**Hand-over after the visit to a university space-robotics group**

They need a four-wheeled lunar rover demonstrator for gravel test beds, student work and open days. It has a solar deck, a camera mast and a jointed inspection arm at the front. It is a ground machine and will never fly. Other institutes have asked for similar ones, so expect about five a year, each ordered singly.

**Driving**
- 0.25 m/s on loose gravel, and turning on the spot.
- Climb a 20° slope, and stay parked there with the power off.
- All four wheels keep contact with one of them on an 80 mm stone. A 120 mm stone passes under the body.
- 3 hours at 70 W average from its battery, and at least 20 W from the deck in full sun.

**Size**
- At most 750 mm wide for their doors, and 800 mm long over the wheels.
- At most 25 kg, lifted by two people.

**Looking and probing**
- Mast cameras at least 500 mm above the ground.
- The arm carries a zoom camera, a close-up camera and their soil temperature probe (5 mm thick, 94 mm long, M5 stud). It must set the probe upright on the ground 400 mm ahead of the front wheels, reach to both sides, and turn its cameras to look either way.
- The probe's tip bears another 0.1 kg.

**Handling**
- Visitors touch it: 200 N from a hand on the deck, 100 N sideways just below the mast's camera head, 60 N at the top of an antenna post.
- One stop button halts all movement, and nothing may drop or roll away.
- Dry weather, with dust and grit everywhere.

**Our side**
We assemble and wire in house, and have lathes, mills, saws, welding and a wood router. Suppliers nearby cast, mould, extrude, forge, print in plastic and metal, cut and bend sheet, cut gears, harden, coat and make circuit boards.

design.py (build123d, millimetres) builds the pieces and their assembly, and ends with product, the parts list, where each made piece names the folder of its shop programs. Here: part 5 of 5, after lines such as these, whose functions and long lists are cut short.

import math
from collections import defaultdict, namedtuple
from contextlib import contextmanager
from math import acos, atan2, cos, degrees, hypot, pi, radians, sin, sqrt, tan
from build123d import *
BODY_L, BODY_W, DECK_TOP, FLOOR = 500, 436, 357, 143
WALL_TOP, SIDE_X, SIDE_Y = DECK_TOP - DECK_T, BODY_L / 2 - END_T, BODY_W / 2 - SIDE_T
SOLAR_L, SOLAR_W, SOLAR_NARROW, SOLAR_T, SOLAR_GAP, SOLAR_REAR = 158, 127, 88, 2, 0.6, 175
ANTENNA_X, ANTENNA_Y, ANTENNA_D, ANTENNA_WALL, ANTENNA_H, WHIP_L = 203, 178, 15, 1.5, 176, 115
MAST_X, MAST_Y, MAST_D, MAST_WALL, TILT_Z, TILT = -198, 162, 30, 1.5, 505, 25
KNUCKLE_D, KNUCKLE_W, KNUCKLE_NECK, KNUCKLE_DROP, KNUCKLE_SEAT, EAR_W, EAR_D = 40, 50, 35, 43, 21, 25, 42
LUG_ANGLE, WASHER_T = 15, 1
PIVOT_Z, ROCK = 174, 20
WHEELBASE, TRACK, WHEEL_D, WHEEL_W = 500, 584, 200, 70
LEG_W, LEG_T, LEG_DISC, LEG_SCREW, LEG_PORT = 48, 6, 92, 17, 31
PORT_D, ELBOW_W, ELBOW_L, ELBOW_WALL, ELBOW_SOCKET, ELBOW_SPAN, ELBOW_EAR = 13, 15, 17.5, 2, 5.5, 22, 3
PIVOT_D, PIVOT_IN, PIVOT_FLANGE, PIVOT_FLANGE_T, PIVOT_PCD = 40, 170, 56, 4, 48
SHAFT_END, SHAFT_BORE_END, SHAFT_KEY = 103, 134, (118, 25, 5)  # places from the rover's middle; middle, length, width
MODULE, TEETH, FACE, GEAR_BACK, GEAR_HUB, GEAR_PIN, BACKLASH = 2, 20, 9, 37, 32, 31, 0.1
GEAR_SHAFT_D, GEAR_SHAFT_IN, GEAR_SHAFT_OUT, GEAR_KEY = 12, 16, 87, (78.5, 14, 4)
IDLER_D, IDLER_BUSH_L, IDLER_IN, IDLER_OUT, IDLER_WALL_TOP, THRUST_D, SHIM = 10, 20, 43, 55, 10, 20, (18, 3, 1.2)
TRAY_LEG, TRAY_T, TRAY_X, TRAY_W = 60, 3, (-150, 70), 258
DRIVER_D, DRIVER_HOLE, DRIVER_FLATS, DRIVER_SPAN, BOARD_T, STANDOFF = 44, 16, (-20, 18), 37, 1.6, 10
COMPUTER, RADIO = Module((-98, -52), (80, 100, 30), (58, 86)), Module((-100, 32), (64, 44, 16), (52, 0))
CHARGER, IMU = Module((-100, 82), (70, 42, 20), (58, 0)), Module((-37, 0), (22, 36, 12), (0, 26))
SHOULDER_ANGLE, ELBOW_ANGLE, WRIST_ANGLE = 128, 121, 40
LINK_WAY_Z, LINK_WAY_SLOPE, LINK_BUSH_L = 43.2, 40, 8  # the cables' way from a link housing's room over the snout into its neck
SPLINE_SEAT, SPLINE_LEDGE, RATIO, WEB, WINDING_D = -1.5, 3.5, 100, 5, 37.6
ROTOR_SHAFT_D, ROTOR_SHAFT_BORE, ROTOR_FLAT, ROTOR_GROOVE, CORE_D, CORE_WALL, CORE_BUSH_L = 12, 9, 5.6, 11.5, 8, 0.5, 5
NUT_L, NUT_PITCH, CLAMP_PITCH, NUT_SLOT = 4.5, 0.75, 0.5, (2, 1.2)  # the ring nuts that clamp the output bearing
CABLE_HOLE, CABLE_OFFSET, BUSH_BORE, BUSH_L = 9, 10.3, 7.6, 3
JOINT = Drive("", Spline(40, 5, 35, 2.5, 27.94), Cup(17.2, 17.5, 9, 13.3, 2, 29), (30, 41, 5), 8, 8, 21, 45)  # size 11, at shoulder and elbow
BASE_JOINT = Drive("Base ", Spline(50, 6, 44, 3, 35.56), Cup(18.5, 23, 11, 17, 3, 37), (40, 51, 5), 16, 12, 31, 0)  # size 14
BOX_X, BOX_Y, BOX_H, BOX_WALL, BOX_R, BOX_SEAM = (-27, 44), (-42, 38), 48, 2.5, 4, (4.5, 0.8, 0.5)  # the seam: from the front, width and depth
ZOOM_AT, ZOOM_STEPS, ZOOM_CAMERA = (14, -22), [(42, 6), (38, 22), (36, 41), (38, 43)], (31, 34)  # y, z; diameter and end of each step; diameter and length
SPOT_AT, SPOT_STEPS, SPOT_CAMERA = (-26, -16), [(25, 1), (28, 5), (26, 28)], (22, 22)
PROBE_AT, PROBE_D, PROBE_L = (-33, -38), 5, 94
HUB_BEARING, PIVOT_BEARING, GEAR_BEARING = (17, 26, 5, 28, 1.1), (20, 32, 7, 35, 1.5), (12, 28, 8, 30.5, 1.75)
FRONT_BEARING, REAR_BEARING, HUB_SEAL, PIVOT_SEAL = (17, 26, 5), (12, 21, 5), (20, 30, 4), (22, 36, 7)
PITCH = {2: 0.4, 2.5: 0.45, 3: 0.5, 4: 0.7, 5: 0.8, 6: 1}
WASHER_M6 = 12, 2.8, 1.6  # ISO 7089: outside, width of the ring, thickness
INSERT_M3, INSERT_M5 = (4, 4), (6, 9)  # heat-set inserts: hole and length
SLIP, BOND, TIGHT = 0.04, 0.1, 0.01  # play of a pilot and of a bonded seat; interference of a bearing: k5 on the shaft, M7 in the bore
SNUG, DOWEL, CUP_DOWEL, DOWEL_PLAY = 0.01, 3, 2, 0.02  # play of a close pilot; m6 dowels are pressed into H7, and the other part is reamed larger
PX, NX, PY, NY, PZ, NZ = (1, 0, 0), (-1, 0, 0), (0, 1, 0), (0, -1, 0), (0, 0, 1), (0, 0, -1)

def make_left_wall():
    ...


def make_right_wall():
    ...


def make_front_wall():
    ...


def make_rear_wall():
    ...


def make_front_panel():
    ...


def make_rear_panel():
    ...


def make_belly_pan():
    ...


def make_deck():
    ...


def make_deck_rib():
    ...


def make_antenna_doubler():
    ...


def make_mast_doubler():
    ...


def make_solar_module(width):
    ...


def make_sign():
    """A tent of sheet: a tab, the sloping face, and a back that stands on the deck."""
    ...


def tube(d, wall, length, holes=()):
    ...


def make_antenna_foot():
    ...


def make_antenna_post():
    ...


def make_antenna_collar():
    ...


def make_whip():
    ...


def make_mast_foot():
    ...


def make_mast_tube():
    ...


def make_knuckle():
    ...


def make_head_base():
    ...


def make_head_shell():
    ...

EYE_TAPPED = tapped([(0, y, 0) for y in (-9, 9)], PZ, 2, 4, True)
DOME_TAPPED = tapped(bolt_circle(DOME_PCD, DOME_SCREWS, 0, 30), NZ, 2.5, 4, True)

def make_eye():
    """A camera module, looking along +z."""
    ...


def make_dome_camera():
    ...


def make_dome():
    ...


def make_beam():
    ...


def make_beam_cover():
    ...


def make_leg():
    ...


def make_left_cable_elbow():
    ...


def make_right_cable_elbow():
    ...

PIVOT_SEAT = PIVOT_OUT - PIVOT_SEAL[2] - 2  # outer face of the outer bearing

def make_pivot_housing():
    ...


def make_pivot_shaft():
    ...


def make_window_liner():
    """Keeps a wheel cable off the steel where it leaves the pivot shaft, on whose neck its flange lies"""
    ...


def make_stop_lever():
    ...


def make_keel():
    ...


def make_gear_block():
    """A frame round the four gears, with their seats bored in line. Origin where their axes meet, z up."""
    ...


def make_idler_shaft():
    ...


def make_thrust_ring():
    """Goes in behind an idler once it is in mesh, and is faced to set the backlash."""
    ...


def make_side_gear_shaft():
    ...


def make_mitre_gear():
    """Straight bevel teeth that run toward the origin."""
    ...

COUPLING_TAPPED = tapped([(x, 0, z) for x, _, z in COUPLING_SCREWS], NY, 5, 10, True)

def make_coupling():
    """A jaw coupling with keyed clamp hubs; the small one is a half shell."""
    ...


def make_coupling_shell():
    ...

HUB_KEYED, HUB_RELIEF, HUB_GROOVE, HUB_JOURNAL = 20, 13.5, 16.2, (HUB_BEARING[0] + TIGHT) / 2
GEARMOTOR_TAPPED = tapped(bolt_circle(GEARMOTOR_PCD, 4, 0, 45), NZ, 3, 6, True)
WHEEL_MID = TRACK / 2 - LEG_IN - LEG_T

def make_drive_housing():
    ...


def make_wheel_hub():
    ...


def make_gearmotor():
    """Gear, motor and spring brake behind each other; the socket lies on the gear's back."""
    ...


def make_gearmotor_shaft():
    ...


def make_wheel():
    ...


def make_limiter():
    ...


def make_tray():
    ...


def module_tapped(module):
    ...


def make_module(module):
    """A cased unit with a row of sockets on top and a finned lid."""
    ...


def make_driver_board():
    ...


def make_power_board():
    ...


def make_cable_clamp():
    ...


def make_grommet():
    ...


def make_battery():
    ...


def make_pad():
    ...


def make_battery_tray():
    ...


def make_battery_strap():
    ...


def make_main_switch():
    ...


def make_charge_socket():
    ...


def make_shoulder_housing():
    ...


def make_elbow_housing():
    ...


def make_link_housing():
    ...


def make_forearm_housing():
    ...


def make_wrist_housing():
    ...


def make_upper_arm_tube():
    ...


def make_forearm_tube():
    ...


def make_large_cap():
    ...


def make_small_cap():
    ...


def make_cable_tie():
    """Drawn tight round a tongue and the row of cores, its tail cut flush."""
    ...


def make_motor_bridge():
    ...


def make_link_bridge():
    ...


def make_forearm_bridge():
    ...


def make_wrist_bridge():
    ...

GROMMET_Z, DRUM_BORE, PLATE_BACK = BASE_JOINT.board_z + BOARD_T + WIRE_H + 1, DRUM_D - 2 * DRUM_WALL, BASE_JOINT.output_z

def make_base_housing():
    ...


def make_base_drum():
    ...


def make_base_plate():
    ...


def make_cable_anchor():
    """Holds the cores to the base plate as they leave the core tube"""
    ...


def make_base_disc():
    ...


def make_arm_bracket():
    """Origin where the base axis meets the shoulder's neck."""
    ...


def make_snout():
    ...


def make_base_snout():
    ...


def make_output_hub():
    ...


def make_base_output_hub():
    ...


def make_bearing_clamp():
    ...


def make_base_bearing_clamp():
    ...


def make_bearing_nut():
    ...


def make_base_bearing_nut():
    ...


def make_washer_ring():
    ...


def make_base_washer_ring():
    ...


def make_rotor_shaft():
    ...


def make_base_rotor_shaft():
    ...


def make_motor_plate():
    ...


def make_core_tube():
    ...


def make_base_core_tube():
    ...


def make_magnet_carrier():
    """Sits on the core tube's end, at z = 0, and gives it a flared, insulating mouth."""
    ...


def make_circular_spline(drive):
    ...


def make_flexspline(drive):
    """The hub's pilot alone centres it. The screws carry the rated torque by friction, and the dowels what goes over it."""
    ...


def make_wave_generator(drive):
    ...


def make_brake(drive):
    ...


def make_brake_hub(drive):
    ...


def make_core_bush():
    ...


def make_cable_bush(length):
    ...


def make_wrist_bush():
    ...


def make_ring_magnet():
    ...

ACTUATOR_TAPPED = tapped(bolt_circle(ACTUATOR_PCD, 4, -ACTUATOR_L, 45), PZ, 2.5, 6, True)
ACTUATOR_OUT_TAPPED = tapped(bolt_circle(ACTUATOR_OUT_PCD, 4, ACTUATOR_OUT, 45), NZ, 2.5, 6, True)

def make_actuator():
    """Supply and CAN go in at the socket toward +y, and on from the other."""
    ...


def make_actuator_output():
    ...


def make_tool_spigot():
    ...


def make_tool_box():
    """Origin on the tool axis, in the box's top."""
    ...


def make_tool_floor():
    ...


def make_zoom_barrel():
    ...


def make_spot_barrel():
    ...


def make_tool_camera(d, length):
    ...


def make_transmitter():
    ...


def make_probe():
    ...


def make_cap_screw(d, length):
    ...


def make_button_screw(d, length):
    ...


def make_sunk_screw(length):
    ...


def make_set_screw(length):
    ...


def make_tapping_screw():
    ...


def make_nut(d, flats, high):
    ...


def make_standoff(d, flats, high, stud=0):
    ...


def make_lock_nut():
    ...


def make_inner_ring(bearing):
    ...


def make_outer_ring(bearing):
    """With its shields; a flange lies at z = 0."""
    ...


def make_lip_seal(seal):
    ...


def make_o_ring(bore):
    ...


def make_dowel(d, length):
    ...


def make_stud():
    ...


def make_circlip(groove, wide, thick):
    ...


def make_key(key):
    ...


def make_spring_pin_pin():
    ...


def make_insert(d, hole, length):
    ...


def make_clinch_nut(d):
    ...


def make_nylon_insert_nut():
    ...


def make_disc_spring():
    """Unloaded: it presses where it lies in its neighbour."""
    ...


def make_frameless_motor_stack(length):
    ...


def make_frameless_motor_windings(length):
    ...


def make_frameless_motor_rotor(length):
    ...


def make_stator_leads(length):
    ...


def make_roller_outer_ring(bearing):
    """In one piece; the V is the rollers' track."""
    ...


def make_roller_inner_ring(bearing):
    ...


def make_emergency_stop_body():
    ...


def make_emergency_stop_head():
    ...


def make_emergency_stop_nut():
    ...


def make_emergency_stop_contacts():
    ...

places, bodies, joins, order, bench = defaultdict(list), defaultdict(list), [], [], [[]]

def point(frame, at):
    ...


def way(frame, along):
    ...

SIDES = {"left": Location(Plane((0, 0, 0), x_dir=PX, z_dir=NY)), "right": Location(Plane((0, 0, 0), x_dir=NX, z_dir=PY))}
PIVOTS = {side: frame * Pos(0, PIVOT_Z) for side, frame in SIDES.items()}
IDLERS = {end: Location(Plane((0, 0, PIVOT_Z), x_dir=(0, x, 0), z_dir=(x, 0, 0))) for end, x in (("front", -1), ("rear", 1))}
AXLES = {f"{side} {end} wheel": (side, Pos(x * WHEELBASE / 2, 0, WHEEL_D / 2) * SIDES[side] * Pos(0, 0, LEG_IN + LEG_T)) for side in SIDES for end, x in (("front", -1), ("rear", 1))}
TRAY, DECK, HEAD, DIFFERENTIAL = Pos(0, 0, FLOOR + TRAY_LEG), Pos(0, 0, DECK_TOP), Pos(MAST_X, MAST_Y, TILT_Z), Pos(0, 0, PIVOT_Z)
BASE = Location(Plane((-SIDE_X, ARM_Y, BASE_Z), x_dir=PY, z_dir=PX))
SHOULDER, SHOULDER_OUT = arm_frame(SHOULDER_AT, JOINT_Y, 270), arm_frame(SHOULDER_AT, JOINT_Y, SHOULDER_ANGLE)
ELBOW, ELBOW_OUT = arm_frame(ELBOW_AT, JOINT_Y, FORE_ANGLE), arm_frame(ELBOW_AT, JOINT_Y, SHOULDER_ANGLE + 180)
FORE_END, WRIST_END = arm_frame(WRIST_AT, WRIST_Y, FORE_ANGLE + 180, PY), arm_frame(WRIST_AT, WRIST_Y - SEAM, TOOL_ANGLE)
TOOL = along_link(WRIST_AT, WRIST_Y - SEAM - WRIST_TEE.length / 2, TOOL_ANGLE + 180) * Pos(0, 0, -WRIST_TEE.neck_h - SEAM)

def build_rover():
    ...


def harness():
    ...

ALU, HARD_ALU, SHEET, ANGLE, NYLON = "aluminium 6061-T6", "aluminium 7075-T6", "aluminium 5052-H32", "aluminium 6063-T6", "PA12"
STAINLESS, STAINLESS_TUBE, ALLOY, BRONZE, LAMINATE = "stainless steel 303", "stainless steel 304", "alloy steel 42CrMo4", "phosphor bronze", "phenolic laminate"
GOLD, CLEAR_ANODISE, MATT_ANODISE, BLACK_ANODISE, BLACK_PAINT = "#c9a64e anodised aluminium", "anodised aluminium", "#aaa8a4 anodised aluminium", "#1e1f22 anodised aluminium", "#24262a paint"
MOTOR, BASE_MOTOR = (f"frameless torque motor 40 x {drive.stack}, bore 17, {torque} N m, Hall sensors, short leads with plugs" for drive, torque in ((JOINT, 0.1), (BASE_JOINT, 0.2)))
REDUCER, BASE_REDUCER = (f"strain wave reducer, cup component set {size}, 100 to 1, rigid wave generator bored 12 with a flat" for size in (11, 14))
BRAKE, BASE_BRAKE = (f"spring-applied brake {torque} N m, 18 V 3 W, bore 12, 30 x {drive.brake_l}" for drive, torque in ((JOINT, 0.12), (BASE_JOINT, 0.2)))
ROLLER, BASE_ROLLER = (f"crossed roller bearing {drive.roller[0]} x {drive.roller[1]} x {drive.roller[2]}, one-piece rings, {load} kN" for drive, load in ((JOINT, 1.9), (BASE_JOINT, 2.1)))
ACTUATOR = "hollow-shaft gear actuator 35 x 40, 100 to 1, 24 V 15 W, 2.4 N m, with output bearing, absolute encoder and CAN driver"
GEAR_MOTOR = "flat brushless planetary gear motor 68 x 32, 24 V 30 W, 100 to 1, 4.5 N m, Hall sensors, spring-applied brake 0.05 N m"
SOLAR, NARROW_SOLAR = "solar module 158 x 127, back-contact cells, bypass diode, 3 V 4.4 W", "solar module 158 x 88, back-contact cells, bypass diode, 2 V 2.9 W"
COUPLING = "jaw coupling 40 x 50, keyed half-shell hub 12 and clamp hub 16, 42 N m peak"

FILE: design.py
DOME, STOP = "wide-angle USB dome camera 58, with brass inserts, 5 V 1.5 W", "emergency stop button 16 mm, 30 mm head, twist release, 2 NC"


def copies(piece, shape):
    return [shape.moved(place) for place in places[piece]]


def made(folder, material, finish, *cut_threads):
    return {"folder": folder, "material": material, "finish": finish} | ({"threads": list(cut_threads)} if cut_threads else {})


def plated(name):
    return {"bought": name, "finish": "zinc steel"}


def bought(name, material, finish, grams, tapped_holes=None):
    return {"bought": name, "material": material, "finish": finish, "grams": grams} | ({"threads": tapped_holes} if tapped_holes else {})


def thread(male, d, pitch, start, end):
    return {"male": male, "d": d, "pitch": pitch, "from": [0, 0, start], "to": [0, 0, end]}


def threads(holes):
    return [{"male": False, "d": h.d, "pitch": PITCH[h.d], "from": list(h.at), "to": [a + b * h.thread for a, b in zip(h.at, h.along)]} for h in holes]


def turned_for(drive):
    """The pieces that each size of joint has of its own."""
    def own(name, material, finish, *cut_threads):
        return drive.piece(name), made(drive.piece(name).lower().replace(" ", "_"), material, finish, *cut_threads)

    return dict([own("Snout", HARD_ALU, "aluminium", thread(False, drive.nut_d, NUT_PITCH, drive.output_z + 0.5, drive.roller_z - 1.2)),
                 own("Bearing nut", HARD_ALU, "aluminium", thread(True, drive.nut_d, NUT_PITCH, -NUT_L, -1)),
                 own("Output hub", HARD_ALU, "aluminium", thread(True, drive.clamp_d, CLAMP_PITCH, drive.output_z, drive.roller_z - 1.2)),
                 own("Bearing clamp", HARD_ALU, "aluminium", thread(False, drive.clamp_d, CLAMP_PITCH, -NUT_L, 0)),
                 own("Washer ring", HARD_ALU, "aluminium"), own("Rotor shaft", HARD_ALU, "aluminium"), own("Core tube", STAINLESS_TUBE, "stainless steel")])


def hinge(name, on, moves, frame, along=PZ, **more):
    return {"name": name, "type": "hinge", "on": on, "moves": moves, "at": point(frame, (0, 0, 0)), "axis": way(frame, along), **more}


if __name__ == "__main__":
    gears = build_rover()
    assembly = Compound(children=[
        *copies("Belly pan", make_belly_pan()),  # Belly pan
        *copies("Keel", make_keel()),  # Keel
        *copies("Left wall", make_left_wall()),  # Left wall
        *copies("Right wall", make_right_wall()),  # Right wall
        *copies("Front wall", make_front_wall()),  # Front wall
        *copies("Rear wall", make_rear_wall()),  # Rear wall
        *copies("Front panel", make_front_panel()),  # Front panel
        *copies("Rear panel", make_rear_panel()),  # Rear panel
        *copies("Deck", make_deck()),  # Deck
        *copies("Deck rib", make_deck_rib()),  # Deck rib
        *copies("Antenna doubler", make_antenna_doubler()),  # Antenna doubler
        *copies("Mast doubler", make_mast_doubler()),  # Mast doubler
        *copies("Sign", make_sign()),  # Sign
        *copies("Antenna foot", make_antenna_foot()),  # Antenna foot
        *copies("Antenna post", make_antenna_post()),  # Antenna post
        *copies("Antenna collar", make_antenna_collar()),  # Antenna collar
        *copies("Mast foot", make_mast_foot()),  # Mast foot
        *copies("Mast tube", make_mast_tube()),  # Mast tube
        *copies("Knuckle", make_knuckle()),  # Knuckle
        *copies("Head base", make_head_base()),  # Head base
        *copies("Head shell", make_head_shell()),  # Head shell
        *copies("Beam", make_beam()),  # Beam
        *copies("Beam cover", make_beam_cover()),  # Beam cover
        *copies("Leg", make_leg()),  # Leg
        *copies("Left cable elbow", make_left_cable_elbow()),  # Left cable elbow
        *copies("Right cable elbow", make_right_cable_elbow()),  # Right cable elbow
        *copies("Pivot housing", make_pivot_housing()),  # Pivot housing
        *copies("Pivot shaft", make_pivot_shaft()),  # Pivot shaft
        *copies("Stop lever", make_stop_lever()),  # Stop lever
        *copies("Window liner", make_window_liner()),  # Window liner
        *copies("Gear block", make_gear_block()),  # Gear block
        *copies("Side gear shaft", make_side_gear_shaft()),  # Side gear shaft
        *copies("Idler shaft", make_idler_shaft()),  # Idler shaft
        *copies("Thrust ring", make_thrust_ring()),  # Thrust ring
        *copies("Drive housing", make_drive_housing()),  # Drive housing
        *copies("Wheel hub", make_wheel_hub()),  # Wheel hub
        *copies("Wheel", make_wheel()),  # Wheel
        *copies("Tray", make_tray()),  # Tray
        *copies("Battery tray", make_battery_tray()),  # Battery tray
        *copies("Battery strap", make_battery_strap()),  # Battery strap
        *copies("Driver board", make_driver_board()),  # Driver board
        *copies("Power board", make_power_board()),  # Power board
        *copies("Base housing", make_base_housing()),  # Base housing
        *copies("Base drum", make_base_drum()),  # Base drum
        *copies("Base plate", make_base_plate()),  # Base plate
        *copies("Base disc", make_base_disc()),  # Base disc
        *copies("Cable anchor", make_cable_anchor()),  # Cable anchor
        *copies("Arm bracket", make_arm_bracket()),  # Arm bracket
        *copies("Shoulder housing", make_shoulder_housing()),  # Shoulder housing
        *copies("Elbow housing", make_elbow_housing()),  # Elbow housing
        *copies("Link housing", make_link_housing()),  # Link housing
        *copies("Forearm housing", make_forearm_housing()),  # Forearm housing
        *copies("Wrist housing", make_wrist_housing()),  # Wrist housing
        *copies("Large cap", make_large_cap()),  # Large cap

        *copies("Small cap", make_small_cap()),  # Small cap
        *copies("Upper arm tube", make_upper_arm_tube()),  # Upper arm tube
        *copies("Forearm tube", make_forearm_tube()),  # Forearm tube
        *copies("Motor bridge", make_motor_bridge()),  # Motor bridge
        *copies("Link bridge", make_link_bridge()),  # Link bridge
        *copies("Forearm bridge", make_forearm_bridge()),  # Forearm bridge
        *copies("Wrist bridge", make_wrist_bridge()),  # Wrist bridge
        *copies("Snout", make_snout()),  # Snout
        *copies("Output hub", make_output_hub()),  # Output hub
        *copies("Bearing clamp", make_bearing_clamp()),  # Bearing clamp
        *copies("Bearing nut", make_bearing_nut()),  # Bearing nut
        *copies("Washer ring", make_washer_ring()),  # Washer ring
        *copies("Rotor shaft", make_rotor_shaft()),  # Rotor shaft
        *copies("Motor plate", make_motor_plate()),  # Motor plate
        *copies("Core tube", make_core_tube()),  # Core tube
        *copies("Magnet carrier", make_magnet_carrier()),  # Magnet carrier
        *copies("Base snout", make_base_snout()),  # Base snout
        *copies("Base output hub", make_base_output_hub()),  # Base output hub
        *copies("Base bearing clamp", make_base_bearing_clamp()),  # Base bearing clamp
        *copies("Base bearing nut", make_base_bearing_nut()),  # Base bearing nut
        *copies("Base washer ring", make_base_washer_ring()),  # Base washer ring
        *copies("Base rotor shaft", make_base_rotor_shaft()),  # Base rotor shaft
        *copies("Base core tube", make_base_core_tube()),  # Base core tube
        *copies("Tool spigot", make_tool_spigot()),  # Tool spigot
        *copies("Tool box", make_tool_box()),  # Tool box
        *copies("Tool floor", make_tool_floor()),  # Tool floor
        *copies("Zoom barrel", make_zoom_barrel()),  # Zoom barrel
        *copies("Spot barrel", make_spot_barrel()),  # Spot barrel
        *copies("Mitre gear", make_mitre_gear()),  # Mitre gear
        *copies("Jaw coupling", make_coupling()),  # Jaw coupling
        *copies("Coupling shell", make_coupling_shell()),  # Coupling shell
        *copies("Idler bush", tube(GEAR_SHAFT_D, (GEAR_SHAFT_D - IDLER_D) / 2, IDLER_BUSH_L)),  # Idler bush
        *copies("Shim", tube(*SHIM)),  # Shim
        *copies("Lock nut", make_lock_nut()),  # Lock nut
        *copies("Gear motor", make_gearmotor()),  # Gear motor
        *copies("Gear motor shaft", make_gearmotor_shaft()),  # Gear motor shaft
        *copies("Limiter", make_limiter()),  # Limiter
        *copies("Hub bearing inner ring", make_inner_ring(HUB_BEARING)),  # Hub bearing inner ring
        *copies("Hub bearing outer ring", make_outer_ring(HUB_BEARING)),  # Hub bearing outer ring
        *copies("Pivot bearing inner ring", make_inner_ring(PIVOT_BEARING)),  # Pivot bearing inner ring
        *copies("Pivot bearing outer ring", make_outer_ring(PIVOT_BEARING)),  # Pivot bearing outer ring
        *copies("Gear bearing inner ring", make_inner_ring(GEAR_BEARING)),  # Gear bearing inner ring
        *copies("Gear bearing outer ring", make_outer_ring(GEAR_BEARING)),  # Gear bearing outer ring
        *copies("Front bearing inner ring", make_inner_ring(FRONT_BEARING)),  # Front bearing inner ring
        *copies("Front bearing outer ring", make_outer_ring(FRONT_BEARING)),  # Front bearing outer ring
        *copies("Rear bearing inner ring", make_inner_ring(REAR_BEARING)),  # Rear bearing inner ring
        *copies("Rear bearing outer ring", make_outer_ring(REAR_BEARING)),  # Rear bearing outer ring
        *copies("Hub seal", make_lip_seal(HUB_SEAL)),  # Hub seal
        *copies("Pivot seal", make_lip_seal(PIVOT_SEAL)),  # Pivot seal
        *copies("O-ring", make_o_ring(JOINT.bore)),  # O-ring
        *copies("Base O-ring", make_o_ring(DRUM_BORE)),  # Base O-ring
        *copies("Hub circlip", make_circlip(HUB_GROOVE, 2.3, 1)),  # Hub circlip
        *copies("Idler circlip", make_circlip(9.6, 1.8, 1)),  # Idler circlip
        *copies("Rotor circlip", make_circlip(ROTOR_GROOVE, 1.8, 1)),  # Rotor circlip
        *copies("Key 5x25", make_key(SHAFT_KEY)),  # Key 5x25
        *copies("Key 4x14", make_key(GEAR_KEY)),  # Key 4x14
        *copies("Gear pin", make_spring_pin_pin()),  # Gear pin
        *copies("Circular spline", make_circular_spline(JOINT)),  # Circular spline
        *copies("Flexspline", make_flexspline(JOINT)),  # Flexspline
        *copies("Wave generator", make_wave_generator(JOINT)),  # Wave generator
        *copies("Crossed roller inner ring", make_roller_inner_ring(JOINT.roller)),  # Crossed roller inner ring
        *copies("Crossed roller outer ring", make_roller_outer_ring(JOINT.roller)),  # Crossed roller outer ring
        *copies("Stator", make_frameless_motor_stack(JOINT.stack)),  # Stator
        *copies("Stator windings", make_frameless_motor_windings(JOINT.stack)),  # Stator windings
        *copies("Stator leads", make_stator_leads(JOINT.stack)),  # Stator leads
        *copies("Rotor", make_frameless_motor_rotor(JOINT.stack)),  # Rotor
        *copies("Brake", make_brake(JOINT)),  # Brake
        *copies("Brake hub", make_brake_hub(JOINT)),  # Brake hub
        *copies("Base circular spline", make_circular_spline(BASE_JOINT)),  # Base circular spline
        *copies("Base flexspline", make_flexspline(BASE_JOINT)),  # Base flexspline
        *copies("Base wave generator", make_wave_generator(BASE_JOINT)),  # Base wave generator
        *copies("Base crossed roller inner ring", make_roller_inner_ring(BASE_JOINT.roller)),  # Base crossed roller inner ring
        *copies("Base crossed roller outer ring", make_roller_outer_ring(BASE_JOINT.roller)),  # Base crossed roller outer ring
        *copies("Base stator", make_frameless_motor_stack(BASE_JOINT.stack)),  # Base stator
        *copies("Base stator windings", make_frameless_motor_windings(BASE_JOINT.stack)),  # Base stator windings
        *copies("Base stator leads", make_stator_leads(BASE_JOINT.stack)),  # Base stator leads
        *copies("Base rotor", make_frameless_motor_rotor(BASE_JOINT.stack)),  # Base rotor
        *copies("Base brake", make_brake(BASE_JOINT)),  # Base brake
        *copies("Base brake hub", make_brake_hub(BASE_JOINT)),  # Base brake hub
        *copies("Core bush", make_core_bush()),  # Core bush
        *copies("Ring magnet", make_ring_magnet()),  # Ring magnet
        *copies("Actuator", make_actuator()),  # Actuator
        *copies("Actuator output", make_actuator_output()),  # Actuator output
        *copies("Zoom camera", make_tool_camera(*ZOOM_CAMERA)),  # Zoom camera
        *copies("Spot camera", make_tool_camera(*SPOT_CAMERA)),  # Spot camera
        *copies("Probe", make_probe()),  # Probe
        *copies("Probe transmitter", make_transmitter()),  # Probe transmitter
        *copies("Stereo camera", make_eye()),  # Stereo camera
        *copies("Dome camera", make_dome_camera()),  # Dome camera
        *copies("Dome", make_dome()),  # Dome
        *copies("Friction washer", tube(30, 11.8, WASHER_T)),  # Friction washer
        *copies("Whip", make_whip()),  # Whip
        *copies("Solar module", make_solar_module(SOLAR_W)),  # Solar module
        *copies("Narrow solar module", make_solar_module(SOLAR_NARROW)),  # Narrow solar module
        *copies("Battery", make_battery()),  # Battery
        *copies("Battery pad", make_pad()),  # Battery pad
        *copies("Computer", make_module(COMPUTER)),  # Computer
        *copies("Radio", make_module(RADIO)),  # Radio
        *copies("Solar charger", make_module(CHARGER)),  # Solar charger
        *copies("Inertial sensor", make_module(IMU)),  # Inertial sensor
        *copies("Stop button", make_emergency_stop_body()),  # Stop button
        *copies("Stop button head", make_emergency_stop_head()),  # Stop button head
        *copies("Stop button nut", make_emergency_stop_nut()),  # Stop button nut
        *copies("Stop button contacts", make_emergency_stop_contacts()),  # Stop button contacts
        *copies("Main switch", make_main_switch()),  # Main switch
        *copies("Charging socket", make_charge_socket()),  # Charging socket
        *copies("Ring nut M16", tube(20, 2, 3)),  # Ring nut M16
        *copies("Standoff M2x10", make_standoff(2, 4, STANDOFF, 3)),  # Standoff M2x10
        *copies("Standoff M2x14", make_standoff(2, 4, 14, 3)),  # Standoff M2x14
        *copies("Standoff M3x10", make_standoff(3, 5.5, STANDOFF, 6)),  # Standoff M3x10
        *copies("Standoff M4x60", make_standoff(4, 7, TRAY_LEG)),  # Standoff M4x60
        *copies("Insert M3", make_insert(3, *INSERT_M3)),  # Insert M3
        *copies("Insert M5", make_insert(5, *INSERT_M5)),  # Insert M5
        *copies("Clinch nut M3", make_clinch_nut(3)),  # Clinch nut M3
        *copies("Clinch nut M4", make_clinch_nut(4)),  # Clinch nut M4
        *copies("Stud M3x8", make_stud()),  # Stud M3x8
        *copies("Nut M3", make_nut(3, 5.5, 2.4)),  # Nut M3
        *copies("Dowel 2x6", make_dowel(CUP_DOWEL, 6)),  # Dowel 2x6
        *copies("Dowel 3x8", make_dowel(DOWEL, 8)),  # Dowel 3x8
        *copies("Dowel 3x12", make_dowel(DOWEL, 12)),  # Dowel 3x12
        *copies("Dowel 3x16", make_dowel(DOWEL, 16)),  # Dowel 3x16
        *copies("Nut M6", make_nylon_insert_nut()),  # Nut M6
        *copies("Disc spring", make_disc_spring()),  # Disc spring
        *copies("Nut M10", make_nut(10, 16, 5)),  # Nut M10
        *copies("Washer M6", tube(*WASHER_M6)),  # Washer M6
        *copies("Cable clamp", make_cable_clamp()),  # Cable clamp
        *copies("Cable tie", make_cable_tie()),  # Cable tie
        *copies("Cable bush", make_cable_bush(BUSH_L)),  # Cable bush
        *copies("Link bush", make_cable_bush(LINK_BUSH_L)),  # Link bush
        *copies("Wrist bush", make_wrist_bush()),  # Wrist bush
        *copies("Leg bush", tube(PORT_D - BOND, 0.9, LEG_T)),  # Leg bush
        *copies("Grommet", make_grommet()),  # Grommet
        *copies("Tapping screw", make_tapping_screw()),  # Tapping screw
        *copies("Countersunk screw M3x6", make_sunk_screw(6)),  # Countersunk screw M3x6
        *copies("Set screw M3x3", make_set_screw(3)),  # Set screw M3x3
        *copies("Set screw M3x4", make_set_screw(4)),  # Set screw M3x4
        *copies("Set screw M3x5", make_set_screw(5)),  # Set screw M3x5
        *copies("Set screw M3x10", make_set_screw(10)),  # Set screw M3x10
        *copies("Button screw M2.5x6", make_button_screw(2.5, 6)),  # Button screw M2.5x6
        *copies("Button screw M2.5x8", make_button_screw(2.5, 8)),  # Button screw M2.5x8
        *copies("Button screw M3x6", make_button_screw(3, 6)),  # Button screw M3x6
        *copies("Button screw M3x8", make_button_screw(3, 8)),  # Button screw M3x8
        *copies("Button screw M3x10", make_button_screw(3, 10)),  # Button screw M3x10
        *copies("Button screw M3x12", make_button_screw(3, 12)),  # Button screw M3x12
        *copies("Button screw M4x8", make_button_screw(4, 8)),  # Button screw M4x8
        *copies("Button screw M4x12", make_button_screw(4, 12)),  # Button screw M4x12
        *copies("Cap screw M2x5", make_cap_screw(2, 5)),  # Cap screw M2x5
        *copies("Cap screw M2x6", make_cap_screw(2, 6)),  # Cap screw M2x6
        *copies("Cap screw M2x8", make_cap_screw(2, 8)),  # Cap screw M2x8
        *copies("Cap screw M2x10", make_cap_screw(2, 10)),  # Cap screw M2x10
        *copies("Cap screw M2.5x8", make_cap_screw(2.5, 8)),  # Cap screw M2.5x8
        *copies("Cap screw M2.5x10", make_cap_screw(2.5, 10)),  # Cap screw M2.5x10
        *copies("Cap screw M2.5x14", make_cap_screw(2.5, 14)),  # Cap screw M2.5x14
        *copies("Cap screw M3x6", make_cap_screw(3, 6)),  # Cap screw M3x6
        *copies("Cap screw M3x8", make_cap_screw(3, 8)),  # Cap screw M3x8
        *copies("Cap screw M3x10", make_cap_screw(3, 10)),  # Cap screw M3x10
        *copies("Cap screw M3x14", make_cap_screw(3, 14)),  # Cap screw M3x14
        *copies("Cap screw M4x12", make_cap_screw(4, 12)),  # Cap screw M4x12
        *copies("Cap screw M4x22", make_cap_screw(4, 22)),  # Cap screw M4x22
        *copies("Cap screw M4x40", make_cap_screw(4, 40)),  # Cap screw M4x40
        *copies("Cap screw M5x14", make_cap_screw(5, 14)),  # Cap screw M5x14
        *copies("Cap screw M6x90", make_cap_screw(6, 90)),  # Cap screw M6x90
    ])

    # joint, the body that holds its motor, sign of the rotor's turn, its size, and which copy of that size's parts it has
    arm_drives = [("base", "body", BASE, -1, BASE_JOINT, 1), ("shoulder", "turret", SHOULDER, -1, JOINT, 1), ("elbow", "forearm", ELBOW, 1, JOINT, 2)]
    product = {
        "name": "Lunar rover with inspection arm",
        "yearly": 5,
        "pieces": {
            "Belly pan": made("belly_pan", SHEET, GOLD),
            "Keel": made("keel", ALU, CLEAR_ANODISE),
            "Left wall": made("left_wall", ALU, GOLD),
            "Right wall": made("right_wall", ALU, GOLD),
            "Front wall": made("front_wall", ALU, GOLD),
            "Rear wall": made("rear_wall", ALU, GOLD),
            "Front panel": made("front_panel", SHEET, CLEAR_ANODISE),
            "Rear panel": made("rear_panel", SHEET, CLEAR_ANODISE),
            "Deck": made("deck", SHEET, CLEAR_ANODISE),
            "Deck rib": made("deck_rib", ANGLE, "aluminium"),
            "Antenna doubler": made("antenna_doubler", SHEET, CLEAR_ANODISE),
            "Mast doubler": made("mast_doubler", SHEET, CLEAR_ANODISE),
            "Sign": made("sign", SHEET, GOLD),
            "Antenna foot": made("antenna_foot", ALU, CLEAR_ANODISE),
            "Antenna post": made("antenna_post", ALU, CLEAR_ANODISE),
            "Antenna collar": made("antenna_collar", ALU, CLEAR_ANODISE),
            "Mast foot": made("mast_foot", ALU, BLACK_ANODISE),
            "Mast tube": made("mast_tube", ALU, CLEAR_ANODISE),
            "Knuckle": made("knuckle", NYLON, BLACK_PAINT),
            "Head base": made("head_base", NYLON, BLACK_PAINT),
            "Head shell": made("head_shell", NYLON, BLACK_PAINT),
            "Beam": made("beam", ALU, GOLD),
            "Beam cover": made("beam_cover", SHEET, GOLD),
            "Leg": made("leg", ALU, GOLD),
            "Left cable elbow": made("left_cable_elbow", NYLON, BLACK_PAINT),
            "Right cable elbow": made("right_cable_elbow", NYLON, BLACK_PAINT),
            "Pivot housing": made("pivot_housing", ALU, CLEAR_ANODISE),
            "Pivot shaft": made("pivot_shaft", ALLOY, "nickel"),
            "Stop lever": made("stop_lever", HARD_ALU, CLEAR_ANODISE),
            "Window liner": made("window_liner", NYLON, "white plastic"),
            "Gear block": made("gear_block", ALU, CLEAR_ANODISE),
            "Side gear shaft": made("side_gear_shaft", ALLOY, "blackened steel"),
            "Idler shaft": made("idler_shaft", ALLOY, "ground steel"),
            "Thrust ring": made("thrust_ring", BRONZE, "bronze"),
            "Drive housing": made("drive_housing", ALU, BLACK_ANODISE),
            "Wheel hub": made("wheel_hub", STAINLESS, "stainless steel"),
            "Wheel": made("wheel", NYLON, "#b4b6b8 paint"),
            "Tray": made("tray", SHEET, CLEAR_ANODISE),
            "Battery tray": made("battery_tray", SHEET, CLEAR_ANODISE),
            "Battery strap": made("battery_strap", SHEET, CLEAR_ANODISE),
            "Driver board": made("driver_board", "FR4", "green plastic"),
            "Power board": made("power_board", "FR4", "green plastic"),
            "Base housing": made("base_housing", ALU, MATT_ANODISE),
            "Base drum": made("base_drum", ALU, MATT_ANODISE),
            "Base plate": made("base_plate", ALU, MATT_ANODISE),
            "Base disc": made("base_disc", ALU, MATT_ANODISE),
            "Cable anchor": made("cable_anchor", NYLON, "white plastic"),
            "Arm bracket": made("arm_bracket", ALU, MATT_ANODISE),
            "Shoulder housing": made("shoulder_housing", ALU, MATT_ANODISE),
            "Elbow housing": made("elbow_housing", ALU, MATT_ANODISE),
            "Link housing": made("link_housing", ALU, MATT_ANODISE),
            "Forearm housing": made("forearm_housing", ALU, MATT_ANODISE),
            "Wrist housing": made("wrist_housing", ALU, MATT_ANODISE),
            "Large cap": made("large_cap", ALU, MATT_ANODISE),
            "Small cap": made("small_cap", ALU, MATT_ANODISE),
            "Upper arm tube": made("upper_arm_tube", ALU, CLEAR_ANODISE),
            "Forearm tube": made("forearm_tube", ALU, CLEAR_ANODISE),
            "Motor bridge": made("motor_bridge", NYLON, "white plastic"),
            "Link bridge": made("link_bridge", NYLON, "white plastic"),
            "Forearm bridge": made("forearm_bridge", NYLON, "white plastic"),
            "Wrist bridge": made("wrist_bridge", NYLON, "white plastic"),
            **turned_for(JOINT),
            **turned_for(BASE_JOINT),
            "Motor plate": made("motor_plate", ALU, "aluminium"),
            "Magnet carrier": made("magnet_carrier", LAMINATE, "brown plastic"),
            "Tool spigot": made("tool_spigot", ALU, "aluminium"),
            "Tool box": made("tool_box", NYLON, BLACK_PAINT),
            "Tool floor": made("tool_floor", NYLON, BLACK_PAINT),
            "Zoom barrel": made("zoom_barrel", ALU, BLACK_ANODISE),
            "Spot barrel": made("spot_barrel", ALU, BLACK_ANODISE),
            "Mitre gear": bought("mitre gear, module 2, 20 teeth, bore 12, teeth hardened, hub drilled for a 4 mm pin", "steel C45", "blackened steel", 120),
            "Jaw coupling": bought(COUPLING, "aluminium", "aluminium", 105, threads(COUPLING_TAPPED)),
            "Coupling shell": bought(COUPLING, "aluminium", "aluminium", 20),
            "Idler bush": bought("wrapped composite bush 10 x 12 x 20", "steel, bronze and PTFE", "tin", 5),
            "Shim": bought("support washer DIN 988 12 x 18 x 1.2", "spring steel", "steel", 1.3),
            "Lock nut": bought("shaft lock nut M20 x 1, self-locking", "steel", "blackened steel", 20, [thread(False, 20, 1, 0, 6.5)]),
            "Gear motor": bought(GEAR_MOTOR, "steel and aluminium", "black paint", 380, threads(GEARMOTOR_TAPPED)),
            "Gear motor shaft": bought(GEAR_MOTOR, "steel C45", "steel", 25),
            "Limiter": bought("headed compression limiter for M3, 5 x 6", "aluminium", "aluminium", 0.25),
            "Hub bearing inner ring": bought("flanged ball bearing F6803-2RS 17 x 26 x 5", "bearing steel", "ground steel", 2.8),
            "Hub bearing outer ring": bought("flanged ball bearing F6803-2RS 17 x 26 x 5", "bearing steel", "ground steel", 6),
            "Pivot bearing inner ring": bought("flanged ball bearing F6804-2RS 20 x 32 x 7", "bearing steel", "ground steel", 6),
            "Pivot bearing outer ring": bought("flanged ball bearing F6804-2RS 20 x 32 x 7", "bearing steel", "ground steel", 14),
            "Gear bearing inner ring": bought("flanged ball bearing F6001-2RS 12 x 28 x 8", "bearing steel", "ground steel", 7),
            "Gear bearing outer ring": bought("flanged ball bearing F6001-2RS 12 x 28 x 8", "bearing steel", "ground steel", 16),
            "Front bearing inner ring": {"bought": "BEARING 6803"},
            "Front bearing outer ring": {"bought": "BEARING 6803"},
            "Rear bearing inner ring": {"bought": "BEARING 6801"},
            "Rear bearing outer ring": {"bought": "BEARING 6801"},
            "Hub seal": bought("shaft seal 20 x 30 x 4, NBR", "rubber NBR", "black rubber", 2.7),
            "Pivot seal": bought("shaft seal 22 x 36 x 7, NBR", "rubber NBR", "black rubber", 6),
            "O-ring": bought("O-ring 45 x 1.5, NBR", "rubber NBR", "black rubber", 0.3),
            "Base O-ring": bought("O-ring 73 x 1.5, NBR", "rubber NBR", "black rubber", 0.5),
            "Hub circlip": bought("shaft circlip DIN 471 17 x 1", "spring steel", "blackened spring steel", 0.8),
            "Idler circlip": bought("shaft circlip DIN 471 10 x 1", "spring steel", "blackened spring steel", 0.34),
            "Rotor circlip": bought("shaft circlip DIN 471 12 x 1", "spring steel", "blackened spring steel", 0.5),
            "Key 5x25": bought("parallel key DIN 6885 A 5 x 5 x 25", "steel C45", "steel", 4.7),
            "Key 4x14": bought("parallel key DIN 6885 A 4 x 4 x 14", "steel C45", "steel", 1.7),
            "Gear pin": bought("slotted spring pin ISO 8752 4 x 30, heavy duty, 11.24 kN", "spring steel", "blackened spring steel", 1.77),
            "Circular spline": bought(REDUCER, "cast iron", "grey steel", 25),
            "Flexspline": bought(REDUCER, "alloy steel", "bright steel", 10),
            "Wave generator": bought(REDUCER, "bearing steel", "bright steel", 13),
            "Crossed roller inner ring": bought(ROLLER, "bearing steel", "ground steel", 10),
            "Crossed roller outer ring": bought(ROLLER, "bearing steel", "ground steel", 11),
            "Stator": bought(MOTOR, "laminated silicon steel", "steel", 29.5),
            "Stator windings": bought(MOTOR, "copper, potted", "copper", 30),
            "Stator leads": bought(MOTOR, "copper wire in ptfe, glass-epoxy board", "green", 1.5),
            "Rotor": bought(MOTOR, "steel ring with neodymium magnets", "nickel", 22.4),
            "Brake": bought(BRAKE, "steel and copper", "blackened steel", 28),
            "Brake hub": bought(BRAKE, "steel", "steel", 5),
            "Base circular spline": bought(BASE_REDUCER, "cast iron", "grey steel", 45),
            "Base flexspline": bought(BASE_REDUCER, "alloy steel", "bright steel", 18),
            "Base wave generator": bought(BASE_REDUCER, "bearing steel", "bright steel", 27),
            "Base crossed roller inner ring": bought(BASE_ROLLER, "bearing steel", "ground steel", 13),
            "Base crossed roller outer ring": bought(BASE_ROLLER, "bearing steel", "ground steel", 14),
            "Base stator": bought(BASE_MOTOR, "laminated silicon steel", "steel", 69),
            "Base stator windings": bought(BASE_MOTOR, "copper, potted", "copper", 30),
            "Base stator leads": bought(BASE_MOTOR, "copper wire in ptfe, glass-epoxy board", "green", 1.5),
            "Base rotor": bought(BASE_MOTOR, "steel ring with neodymium magnets", "nickel", 37),
            "Base brake": bought(BASE_BRAKE, "steel and copper", "blackened steel", 44),
            "Base brake hub": bought(BASE_BRAKE, "steel", "steel", 7),
            "Core bush": bought("plain bearing 8 x 9 x 5, PTFE compound", "PTFE", "grey plastic", 0.15),
            "Ring magnet": bought("encoder ring magnet 15 x 10 x 4, magnetised across", "neodymium", "nickel", 2.9),
            "Actuator": bought(ACTUATOR, "aluminium and steel", "black paint", 100, threads(ACTUATOR_TAPPED)),
            "Actuator output": bought(ACTUATOR, "steel", "steel", 25, threads(ACTUATOR_OUT_TAPPED)),
            "Zoom camera": bought("GMSL2 zoom camera module 31 x 34, 12 V 1.5 W over its coaxial lead", "glass and aluminium", "#10101c plastic", 38),
            "Spot camera": bought("GMSL2 macro camera module 22 x 22, 12 V 1 W over its coaxial lead", "glass and aluminium", "#10101c plastic", 13),
            "Probe": bought("soil temperature probe Pt1000, 5 x 94, M5", "stainless steel", "dark grey steel", 11, [thread(True, 5, 0.8, -7, 0)]),
            "Probe transmitter": bought("potted Pt1000 transmitter with CAN output and 120 ohm terminator, 9 to 36 V 0.3 W", "epoxy and FR4", "black plastic", 5),
            "Stereo camera": bought("USB camera module 26 x 26 with lens, 5 V 1 W", "glass and plastic", "#101014 plastic", 22, threads(EYE_TAPPED)),
            "Dome camera": bought(DOME, "ABS and glass", "white plastic", 45, threads(DOME_TAPPED)),
            "Dome": bought(DOME, "acrylic", "clear", 9),
            "Friction washer": bought("friction washer 6.4 x 30 x 1, fibre", "vulcanised fibre", "black plastic", 0.9),
            "Whip": bought("whip antenna 900 MHz, 115 long, on an insulated coaxial base with M5 stud", "stainless steel", "stainless steel", 14, [thread(True, 5, 0.8, -7, 0)]),
            "Solar module": bought(SOLAR, "silicon cells in PET laminate", "#2c2c44 plastic", 58),
            "Narrow solar module": bought(NARROW_SOLAR, "silicon cells in PET laminate", "#2c2c44 plastic", 41),
            "Battery": bought("lithium-ion battery pack 6S4P, 21.6 V 14 Ah, 90 x 150 x 68, with protection board, thermistor and a fused charging port", "cells in PVC", "blue plastic", 1400),
            "Battery pad": bought("self-adhesive foam pad 56 x 130 x 4", "foam", "black foam", 3),
            "Computer": bought("single-board computer with heat sink, CAN, USB and two GMSL2 inputs, 12 V 18 W", "aluminium and FR4", "black paint", 220, threads(module_tapped(COMPUTER))),
            "Radio": bought("radio modem 900 MHz, two antenna ports, 5 V 3 W", "aluminium and FR4", "aluminium", 55, threads(module_tapped(RADIO))),
            "Solar charger": bought("buck-boost MPPT solar charge controller, 25.2 V 2 A, with charger input", "aluminium and FR4", "blue paint", 75, threads(module_tapped(CHARGER))),
            "Inertial sensor": bought("inertial sensor module, USB, 5 V 0.3 W", "aluminium and FR4", "orange paint", 16, threads(module_tapped(IMU))),
            "Stop button": bought(STOP, "pa6", "yellow plastic", 5, [thread(True, 16, 1, -9.5, -0.5)]),
            "Stop button head": bought(STOP, "pa6", "red plastic", 6),
            "Stop button nut": bought(STOP, "pa6", "grey plastic", 1.5, [thread(False, 16, 1, -5.9, -2)]),
            "Stop button contacts": bought(STOP, "pa6", "grey plastic", 5),
            "Main switch": bought("round rocker switch, hole 23, on-off, 16 A 250 V", "PA6", "black plastic", 8.5),
            "Charging socket": bought("GX16 panel socket, 2 pins, 7 A", "zinc alloy", "nickel", 12, [thread(True, 16, 1, 0, 11.5)]),
            "Ring nut M16": bought("ring nut M16 x 1, 20 across", "brass", "nickel", 2.5, [thread(False, 16, 1, 0, 3)]),
            "Standoff M2x10": bought("male-female hexagon standoff M2 x 10 + 3, brass", "brass", "brass", 1.2, [thread(True, 2, 0.4, -3, 0), thread(False, 2, 0.4, STANDOFF, STANDOFF - 5)]),
            "Standoff M2x14": bought("male-female hexagon standoff M2 x 14 + 3, brass", "brass", "brass", 1.6, [thread(True, 2, 0.4, -3, 0), thread(False, 2, 0.4, 14, 9)]),
            "Standoff M3x10": bought("male-female hexagon standoff M3 x 10 + 6, brass", "brass", "brass", 2.2, [thread(True, 3, 0.5, -6, 0), thread(False, 3, 0.5, STANDOFF, STANDOFF - 7.5)]),
            "Standoff M4x60": bought("hexagon standoff M4 x 60, aluminium", "aluminium", "aluminium", 6.5, [thread(False, 4, 0.7, 0, 10), thread(False, 4, 0.7, TRAY_LEG, TRAY_LEG - 10)]),
            "Insert M3": {"bought": "INSERT M3x4"},
            "Insert M5": {"bought": "INSERT M5x9"},
            "Clinch nut M3": {"bought": "CLINCH M3"},
            "Clinch nut M4": {"bought": "CLINCH M4"},
            "Stud M3x8": {"bought": "STUD M3x8"},
            "Nut M3": {"bought": "ISO4032 M3"},
            "Dowel 2x6": {"bought": "ISO2338 2x6"},
            "Dowel 3x8": {"bought": "ISO2338 3x8"},
            "Dowel 3x12": {"bought": "ISO2338 3x12"},
            "Dowel 3x16": {"bought": "ISO2338 3x16"},
            "Nut M6": {"bought": "ISO7040 M6"},
            "Disc spring": bought("disc spring DIN 2093 B, 12.5 x 6.2 x 0.5, 293 N", "spring steel 51CrV4", "blackened spring steel", 0.36) | {"flexible": True},
            "Nut M10": {"bought": "ISO4035 M10x1"},
            "Washer M6": {"bought": "ISO7089 M6"},
            "Cable clamp": bought("screw-in cable clamp for 5 mm cable, 14 high, M3 stud", "PA6", "white plastic", 1, [thread(True, 3, 0.5, -4, 0)]),
            "Cable tie": bought("cable tie 1.8 x 71, nylon", "PA66", "white plastic", 0.06),
            "Cable bush": bought("nylon cable bush 9 x 7.6 x 3", "PA6", "white plastic", 0.06),
            "Link bush": bought("nylon cable bush 9 x 7.6 x 8", "PA6", "white plastic", 0.16),
            "Wrist bush": bought("nylon cable bush 16 x 13 x 4", "PA6", "white plastic", 0.3),
            "Leg bush": bought("nylon cable bush 13 x 11 x 6", "PA6", "black plastic", 0.25),
            "Grommet": bought("rubber grommet, hole 9, bore 7.2, wall 2", "rubber CR", "black rubber", 0.3),
            "Tapping screw": {"bought": "TAPPING 2.9x9.5"},
            "Countersunk screw M3x6": plated("ISO10642 M3x6"),
            "Set screw M3x3": {"bought": "ISO4026 M3x3"},
            "Set screw M3x4": {"bought": "ISO4026 M3x4"},
            "Set screw M3x5": {"bought": "ISO4026 M3x5"},
            "Set screw M3x10": {"bought": "ISO4026 M3x10"},
            "Button screw M2.5x6": plated("ISO7380 M2.5x6"),
            "Button screw M2.5x8": plated("ISO7380 M2.5x8"),
            "Button screw M3x6": plated("ISO7380 M3x6"),
            "Button screw M3x8": plated("ISO7380 M3x8"),
            "Button screw M3x10": plated("ISO7380 M3x10"),
            "Button screw M3x12": plated("ISO7380 M3x12"),
            "Button screw M4x8": plated("ISO7380 M4x8"),
            "Button screw M4x12": plated("ISO7380 M4x12"),
            "Cap screw M2x5": {"bought": "ISO4762 M2x5"},
            "Cap screw M2x6": {"bought": "ISO4762 M2x6"},
            "Cap screw M2x8": {"bought": "ISO4762 M2x8"},
            "Cap screw M2x10": {"bought": "ISO4762 M2x10"},
            "Cap screw M2.5x8": {"bought": "ISO4762 M2.5x8"},
            "Cap screw M2.5x10": {"bought": "ISO4762 M2.5x10"},
            "Cap screw M2.5x14": {"bought": "ISO4762 M2.5x14"},
            "Cap screw M3x6": plated("ISO4762 M3x6"),
            "Cap screw M3x8": plated("ISO4762 M3x8"),
            "Cap screw M3x10": plated("ISO4762 M3x10"),
            "Cap screw M3x14": plated("ISO4762 M3x14"),
            "Cap screw M4x12": {"bought": "ISO4762 M4x12"},
            "Cap screw M4x22": {"bought": "ISO4762 M4x22"},
            "Cap screw M4x40": {"bought": "ISO4762 M4x40"},
            "Cap screw M5x14": {"bought": "ISO4762 M5x14"},
            "Cap screw M6x90": {"bought": "ISO4762 M6x90"},
        },
        "bodies": dict(bodies),
        "joins": joins,  # glue is epoxy on tubes and plates, and retaining compound in the joints; screws in metal threads get medium threadlocker
        "joints": [
            # The ground under the wheels holds the rockers, through the differential: "load"
            *[hinge(side + " rocker", "body", side + " rocker", Pos(point(PIVOTS[side], (0, 0, (PIVOT_IN + PIVOT_SEAT) / 2))), PY, range=[-ROCK, ROCK], holds_by="load") for side in SIDES],
            *[hinge(end + " idler", "body", end + " idler", Pos(point(frame, (0, 0, GEAR_BACK - IDLER_BUSH_L / 2))), PX) for end, frame in IDLERS.items()],
            *[hinge(wheel, side + " rocker", wheel, Pos(point(axle, (0, 0, WHEEL_MID))), NY) for wheel, (side, axle) in AXLES.items()],
            hinge("head tilt", "body", "head", HEAD, PY, range=[-TILT, TILT], holds_by=["Friction washer-1", "Head base-1"]),
            # The arm's ranges are the controller's, which also keeps the tool off the body and the shoulder.
            hinge("base", "body", "turret", BASE, range=[-135, 135]),
            hinge("shoulder", "turret", "upper arm", SHOULDER, range=[75 - SHOULDER_ANGLE, 240 - SHOULDER_ANGLE]),
            hinge("elbow", "upper arm", "forearm", ELBOW, range=[-ELBOW_ANGLE, 165 - ELBOW_ANGLE]),
            hinge("wrist", "forearm", "wrist", WRIST_END, range=[-90 - WRIST_ANGLE, 90 - WRIST_ANGLE]),
            hinge("tool", "wrist", "tool", TOOL, range=[-180, 180]),
            *[hinge(name + " rotor", body, name + " rotor", frame) for name, body, frame, *_ in arm_drives],
        ],
        "stops": [{"joint": side + " rocker", "at": end, "between": [f"Stop lever-{k}", "Keel-1"]} for k, side in enumerate(SIDES, 1) for end in (-ROCK, ROCK)]
        + [{"joint": "head tilt", "at": end, "between": ["Head base-1", "Knuckle-1"]} for end in (-TILT, TILT)],
        "couples": [
            {"follows": "rear idler", "drive": "left rocker", "ratio": 1, "between": [gears["rear"], gears["left"]]},
            {"follows": "front idler", "drive": "left rocker", "ratio": -1, "between": [gears["front"], gears["left"]]},
            {"follows": "right rocker", "drive": "rear idler", "ratio": -1, "between": [gears["right"], gears["rear"]]},
            *[{"follows": name + " rotor", "drive": name, "ratio": sign * RATIO, "between": [drive.piece(f"Wave generator-{k}"), drive.piece(f"Flexspline-{k}")], "unit": True} for name, _, _, sign, drive, k in arm_drives],
        ],
        "drives": [
            *[{"joint": wheel, "by": [f"Gear motor-{k}", f"Gear motor shaft-{k}"], "rated": 4.5, "peak": 8, "speed": 180, "brake": True} for k, wheel in enumerate(AXLES, 1)],
            # 0.2 N m x 100 x 70% is 14, and the size 14 reducer bears 11 on average and 28 at the peak. The level arm asks 7.5 N m, and 1 more to start. The brake holds 20.
            {"joint": "base", "by": ["Base stator-1", "Base rotor-1"], "rated": 11, "peak": 22, "speed": 30, "brake": True},
            # 0.1 N m x 100 x 78% at 500 rpm; the size 11 reducer bears 8.9 on average, and the peak is its own. The brake holds 12 N m and the gear's friction.
            *[{"joint": name, "by": [f"Stator-{k}", f"Rotor-{k}"], "rated": 7.8, "peak": 11, "speed": 30, "brake": True} for k, name in enumerate(("shoulder", "elbow"), 1)],
            *[{"joint": name, "by": [f"Actuator-{k}", f"Actuator output-{k}"], "rated": 2.4, "peak": 4.8, "speed": 60} for k, name in enumerate(("wrist", "tool"), 1)],
        ],
        # The inspection head of 0.3 kg, which is drawn, is what the arm carries; this is what its probe may bear besides.
        "tools": [{"on": "Probe-1", "at": point(TOOL, (BOX_X[0] - PROBE_L, *PROBE_AT)), "payload_kg": 0.1}],
        "rolls": {"along": [-1, 0, 0], "wheels": [[wheel, f"Wheel-{k}"] for k, wheel in enumerate(AXLES, 1)]},

        # Battery rail: the pack, 21.6 V (18 V empty, 25.2 V full), 3 A in use, through a 15 A fuse and the main switch. The solar string (22 V, 1.5 A)
        #   and the rear socket (25.2 V, 2 A) charge it through the charge controller and the pack's fused port.
        # 12 V, 2 A and 5 V, 2 A: converters on the power board, for the relays' coils, the computer and its USB ports (radio, inertial sensor, three mast cameras).
        # Motor rail: two 16 A stop relays in a row on the power board, with nothing across either. Each has its own contact of the stop button in its coil's lead,
        #   and the computer reads back both relays and both contacts. The first closes on the rising edge of the computer's enable and then holds itself.
        #   The second follows and charges the rail through 4.7 ohm, which a third relay then bridges. When either stop relay opens, it empties the rail
        #   through a resistor, and all seven brakes close. All drives at their peak at once would take 15.7 A; the computer allows 12.
        # Wheel motors (1.3 A, held to 2.2 A peak, a 3 A fuse each), their Hall sensors and brakes: driver boards 1 to 4 on the tray; one cable each
        #   through pivot shaft, beam, elbows and sleeve.
        # Base motor (2.6 A peak from the rail with its brake, a 3 A fuse): its own pair of AWG 22.
        # Shoulder and elbow motors (1.1 A peak and 0.2 A for the brake each), wrist and tool actuators (0.6 A peak each) and the probe's transmitter:
        #   one pair of AWG 22 from board to board, 4.3 A at most, on 5 A plugs behind a 5 A fuse.
        # Each driver board has an 8 A bridge, Hall inputs, a brake switch that holds its 18 V coil by pulses, and the angle sensor for the ring magnet.
        # CAN: one line from the computer through the seven drivers and both actuators to the probe's transmitter.
        # Tool cameras: a coaxial lead each from the computer, which carries their video, their 12 V and their own return.
        "cables": harness(),
        "order": order,
        "show": [
            {"move": {"roll": 400, "shoulder": -20, "elbow": -30, "wrist": 20}, "seconds": 2},
            {"move": {"shoulder": 45, "elbow": -65, "wrist": 45}, "seconds": 1.5},
            {"move": {"base": 35, "tool": 50}, "seconds": 1},
            {"move": {"base": -35, "tool": -50}, "seconds": 1.5},
            {"move": {"roll": 0, "base": 0, "shoulder": 0, "elbow": 0, "wrist": 0, "tool": 0}, "seconds": 2},
        ],
        "spec": {
            "grams": 23000, "volts": 21.6, "watts": 70, "run_hours": 3,
            "loads": [
                {"joint": "left front wheel", "newton_metres": 8},  # a stalled drive
                {"on": "Wheel-1", "newtons": 120, "way": [0.65, 0.54, 0.54], "at": [-WHEELBASE / 2, -TRACK / 2, 0]},  # with a grouser caught in a turn: 80 N along, 65 sideways and 65 of weight
                {"on": "Deck-1", "newtons": 200, "way": [0, 0, -1], "at": [SIDE_X, 0, DECK_TOP]},  # a hand leans on the deck's end
                {"on": "Deck-1", "newtons": 200, "way": [0, 0, -1], "at": [0, 0, DECK_TOP]},  # or on its middle
                {"on": "Mast tube-1", "newtons": 100, "way": [1, 0, 0], "at": [MAST_X, MAST_Y, TILT_Z - KNUCKLE_DROP]},
                {"on": "Antenna collar-1", "newtons": 60, "way": [1, 0, 0], "at": [ANTENNA_X, -ANTENNA_Y, DECK_TOP + ANTENNA_H]},
                {"joint": "left rocker", "newton_metres": 28},  # half the rover's weight on one wheel, against the stop
            ],
        },
    }
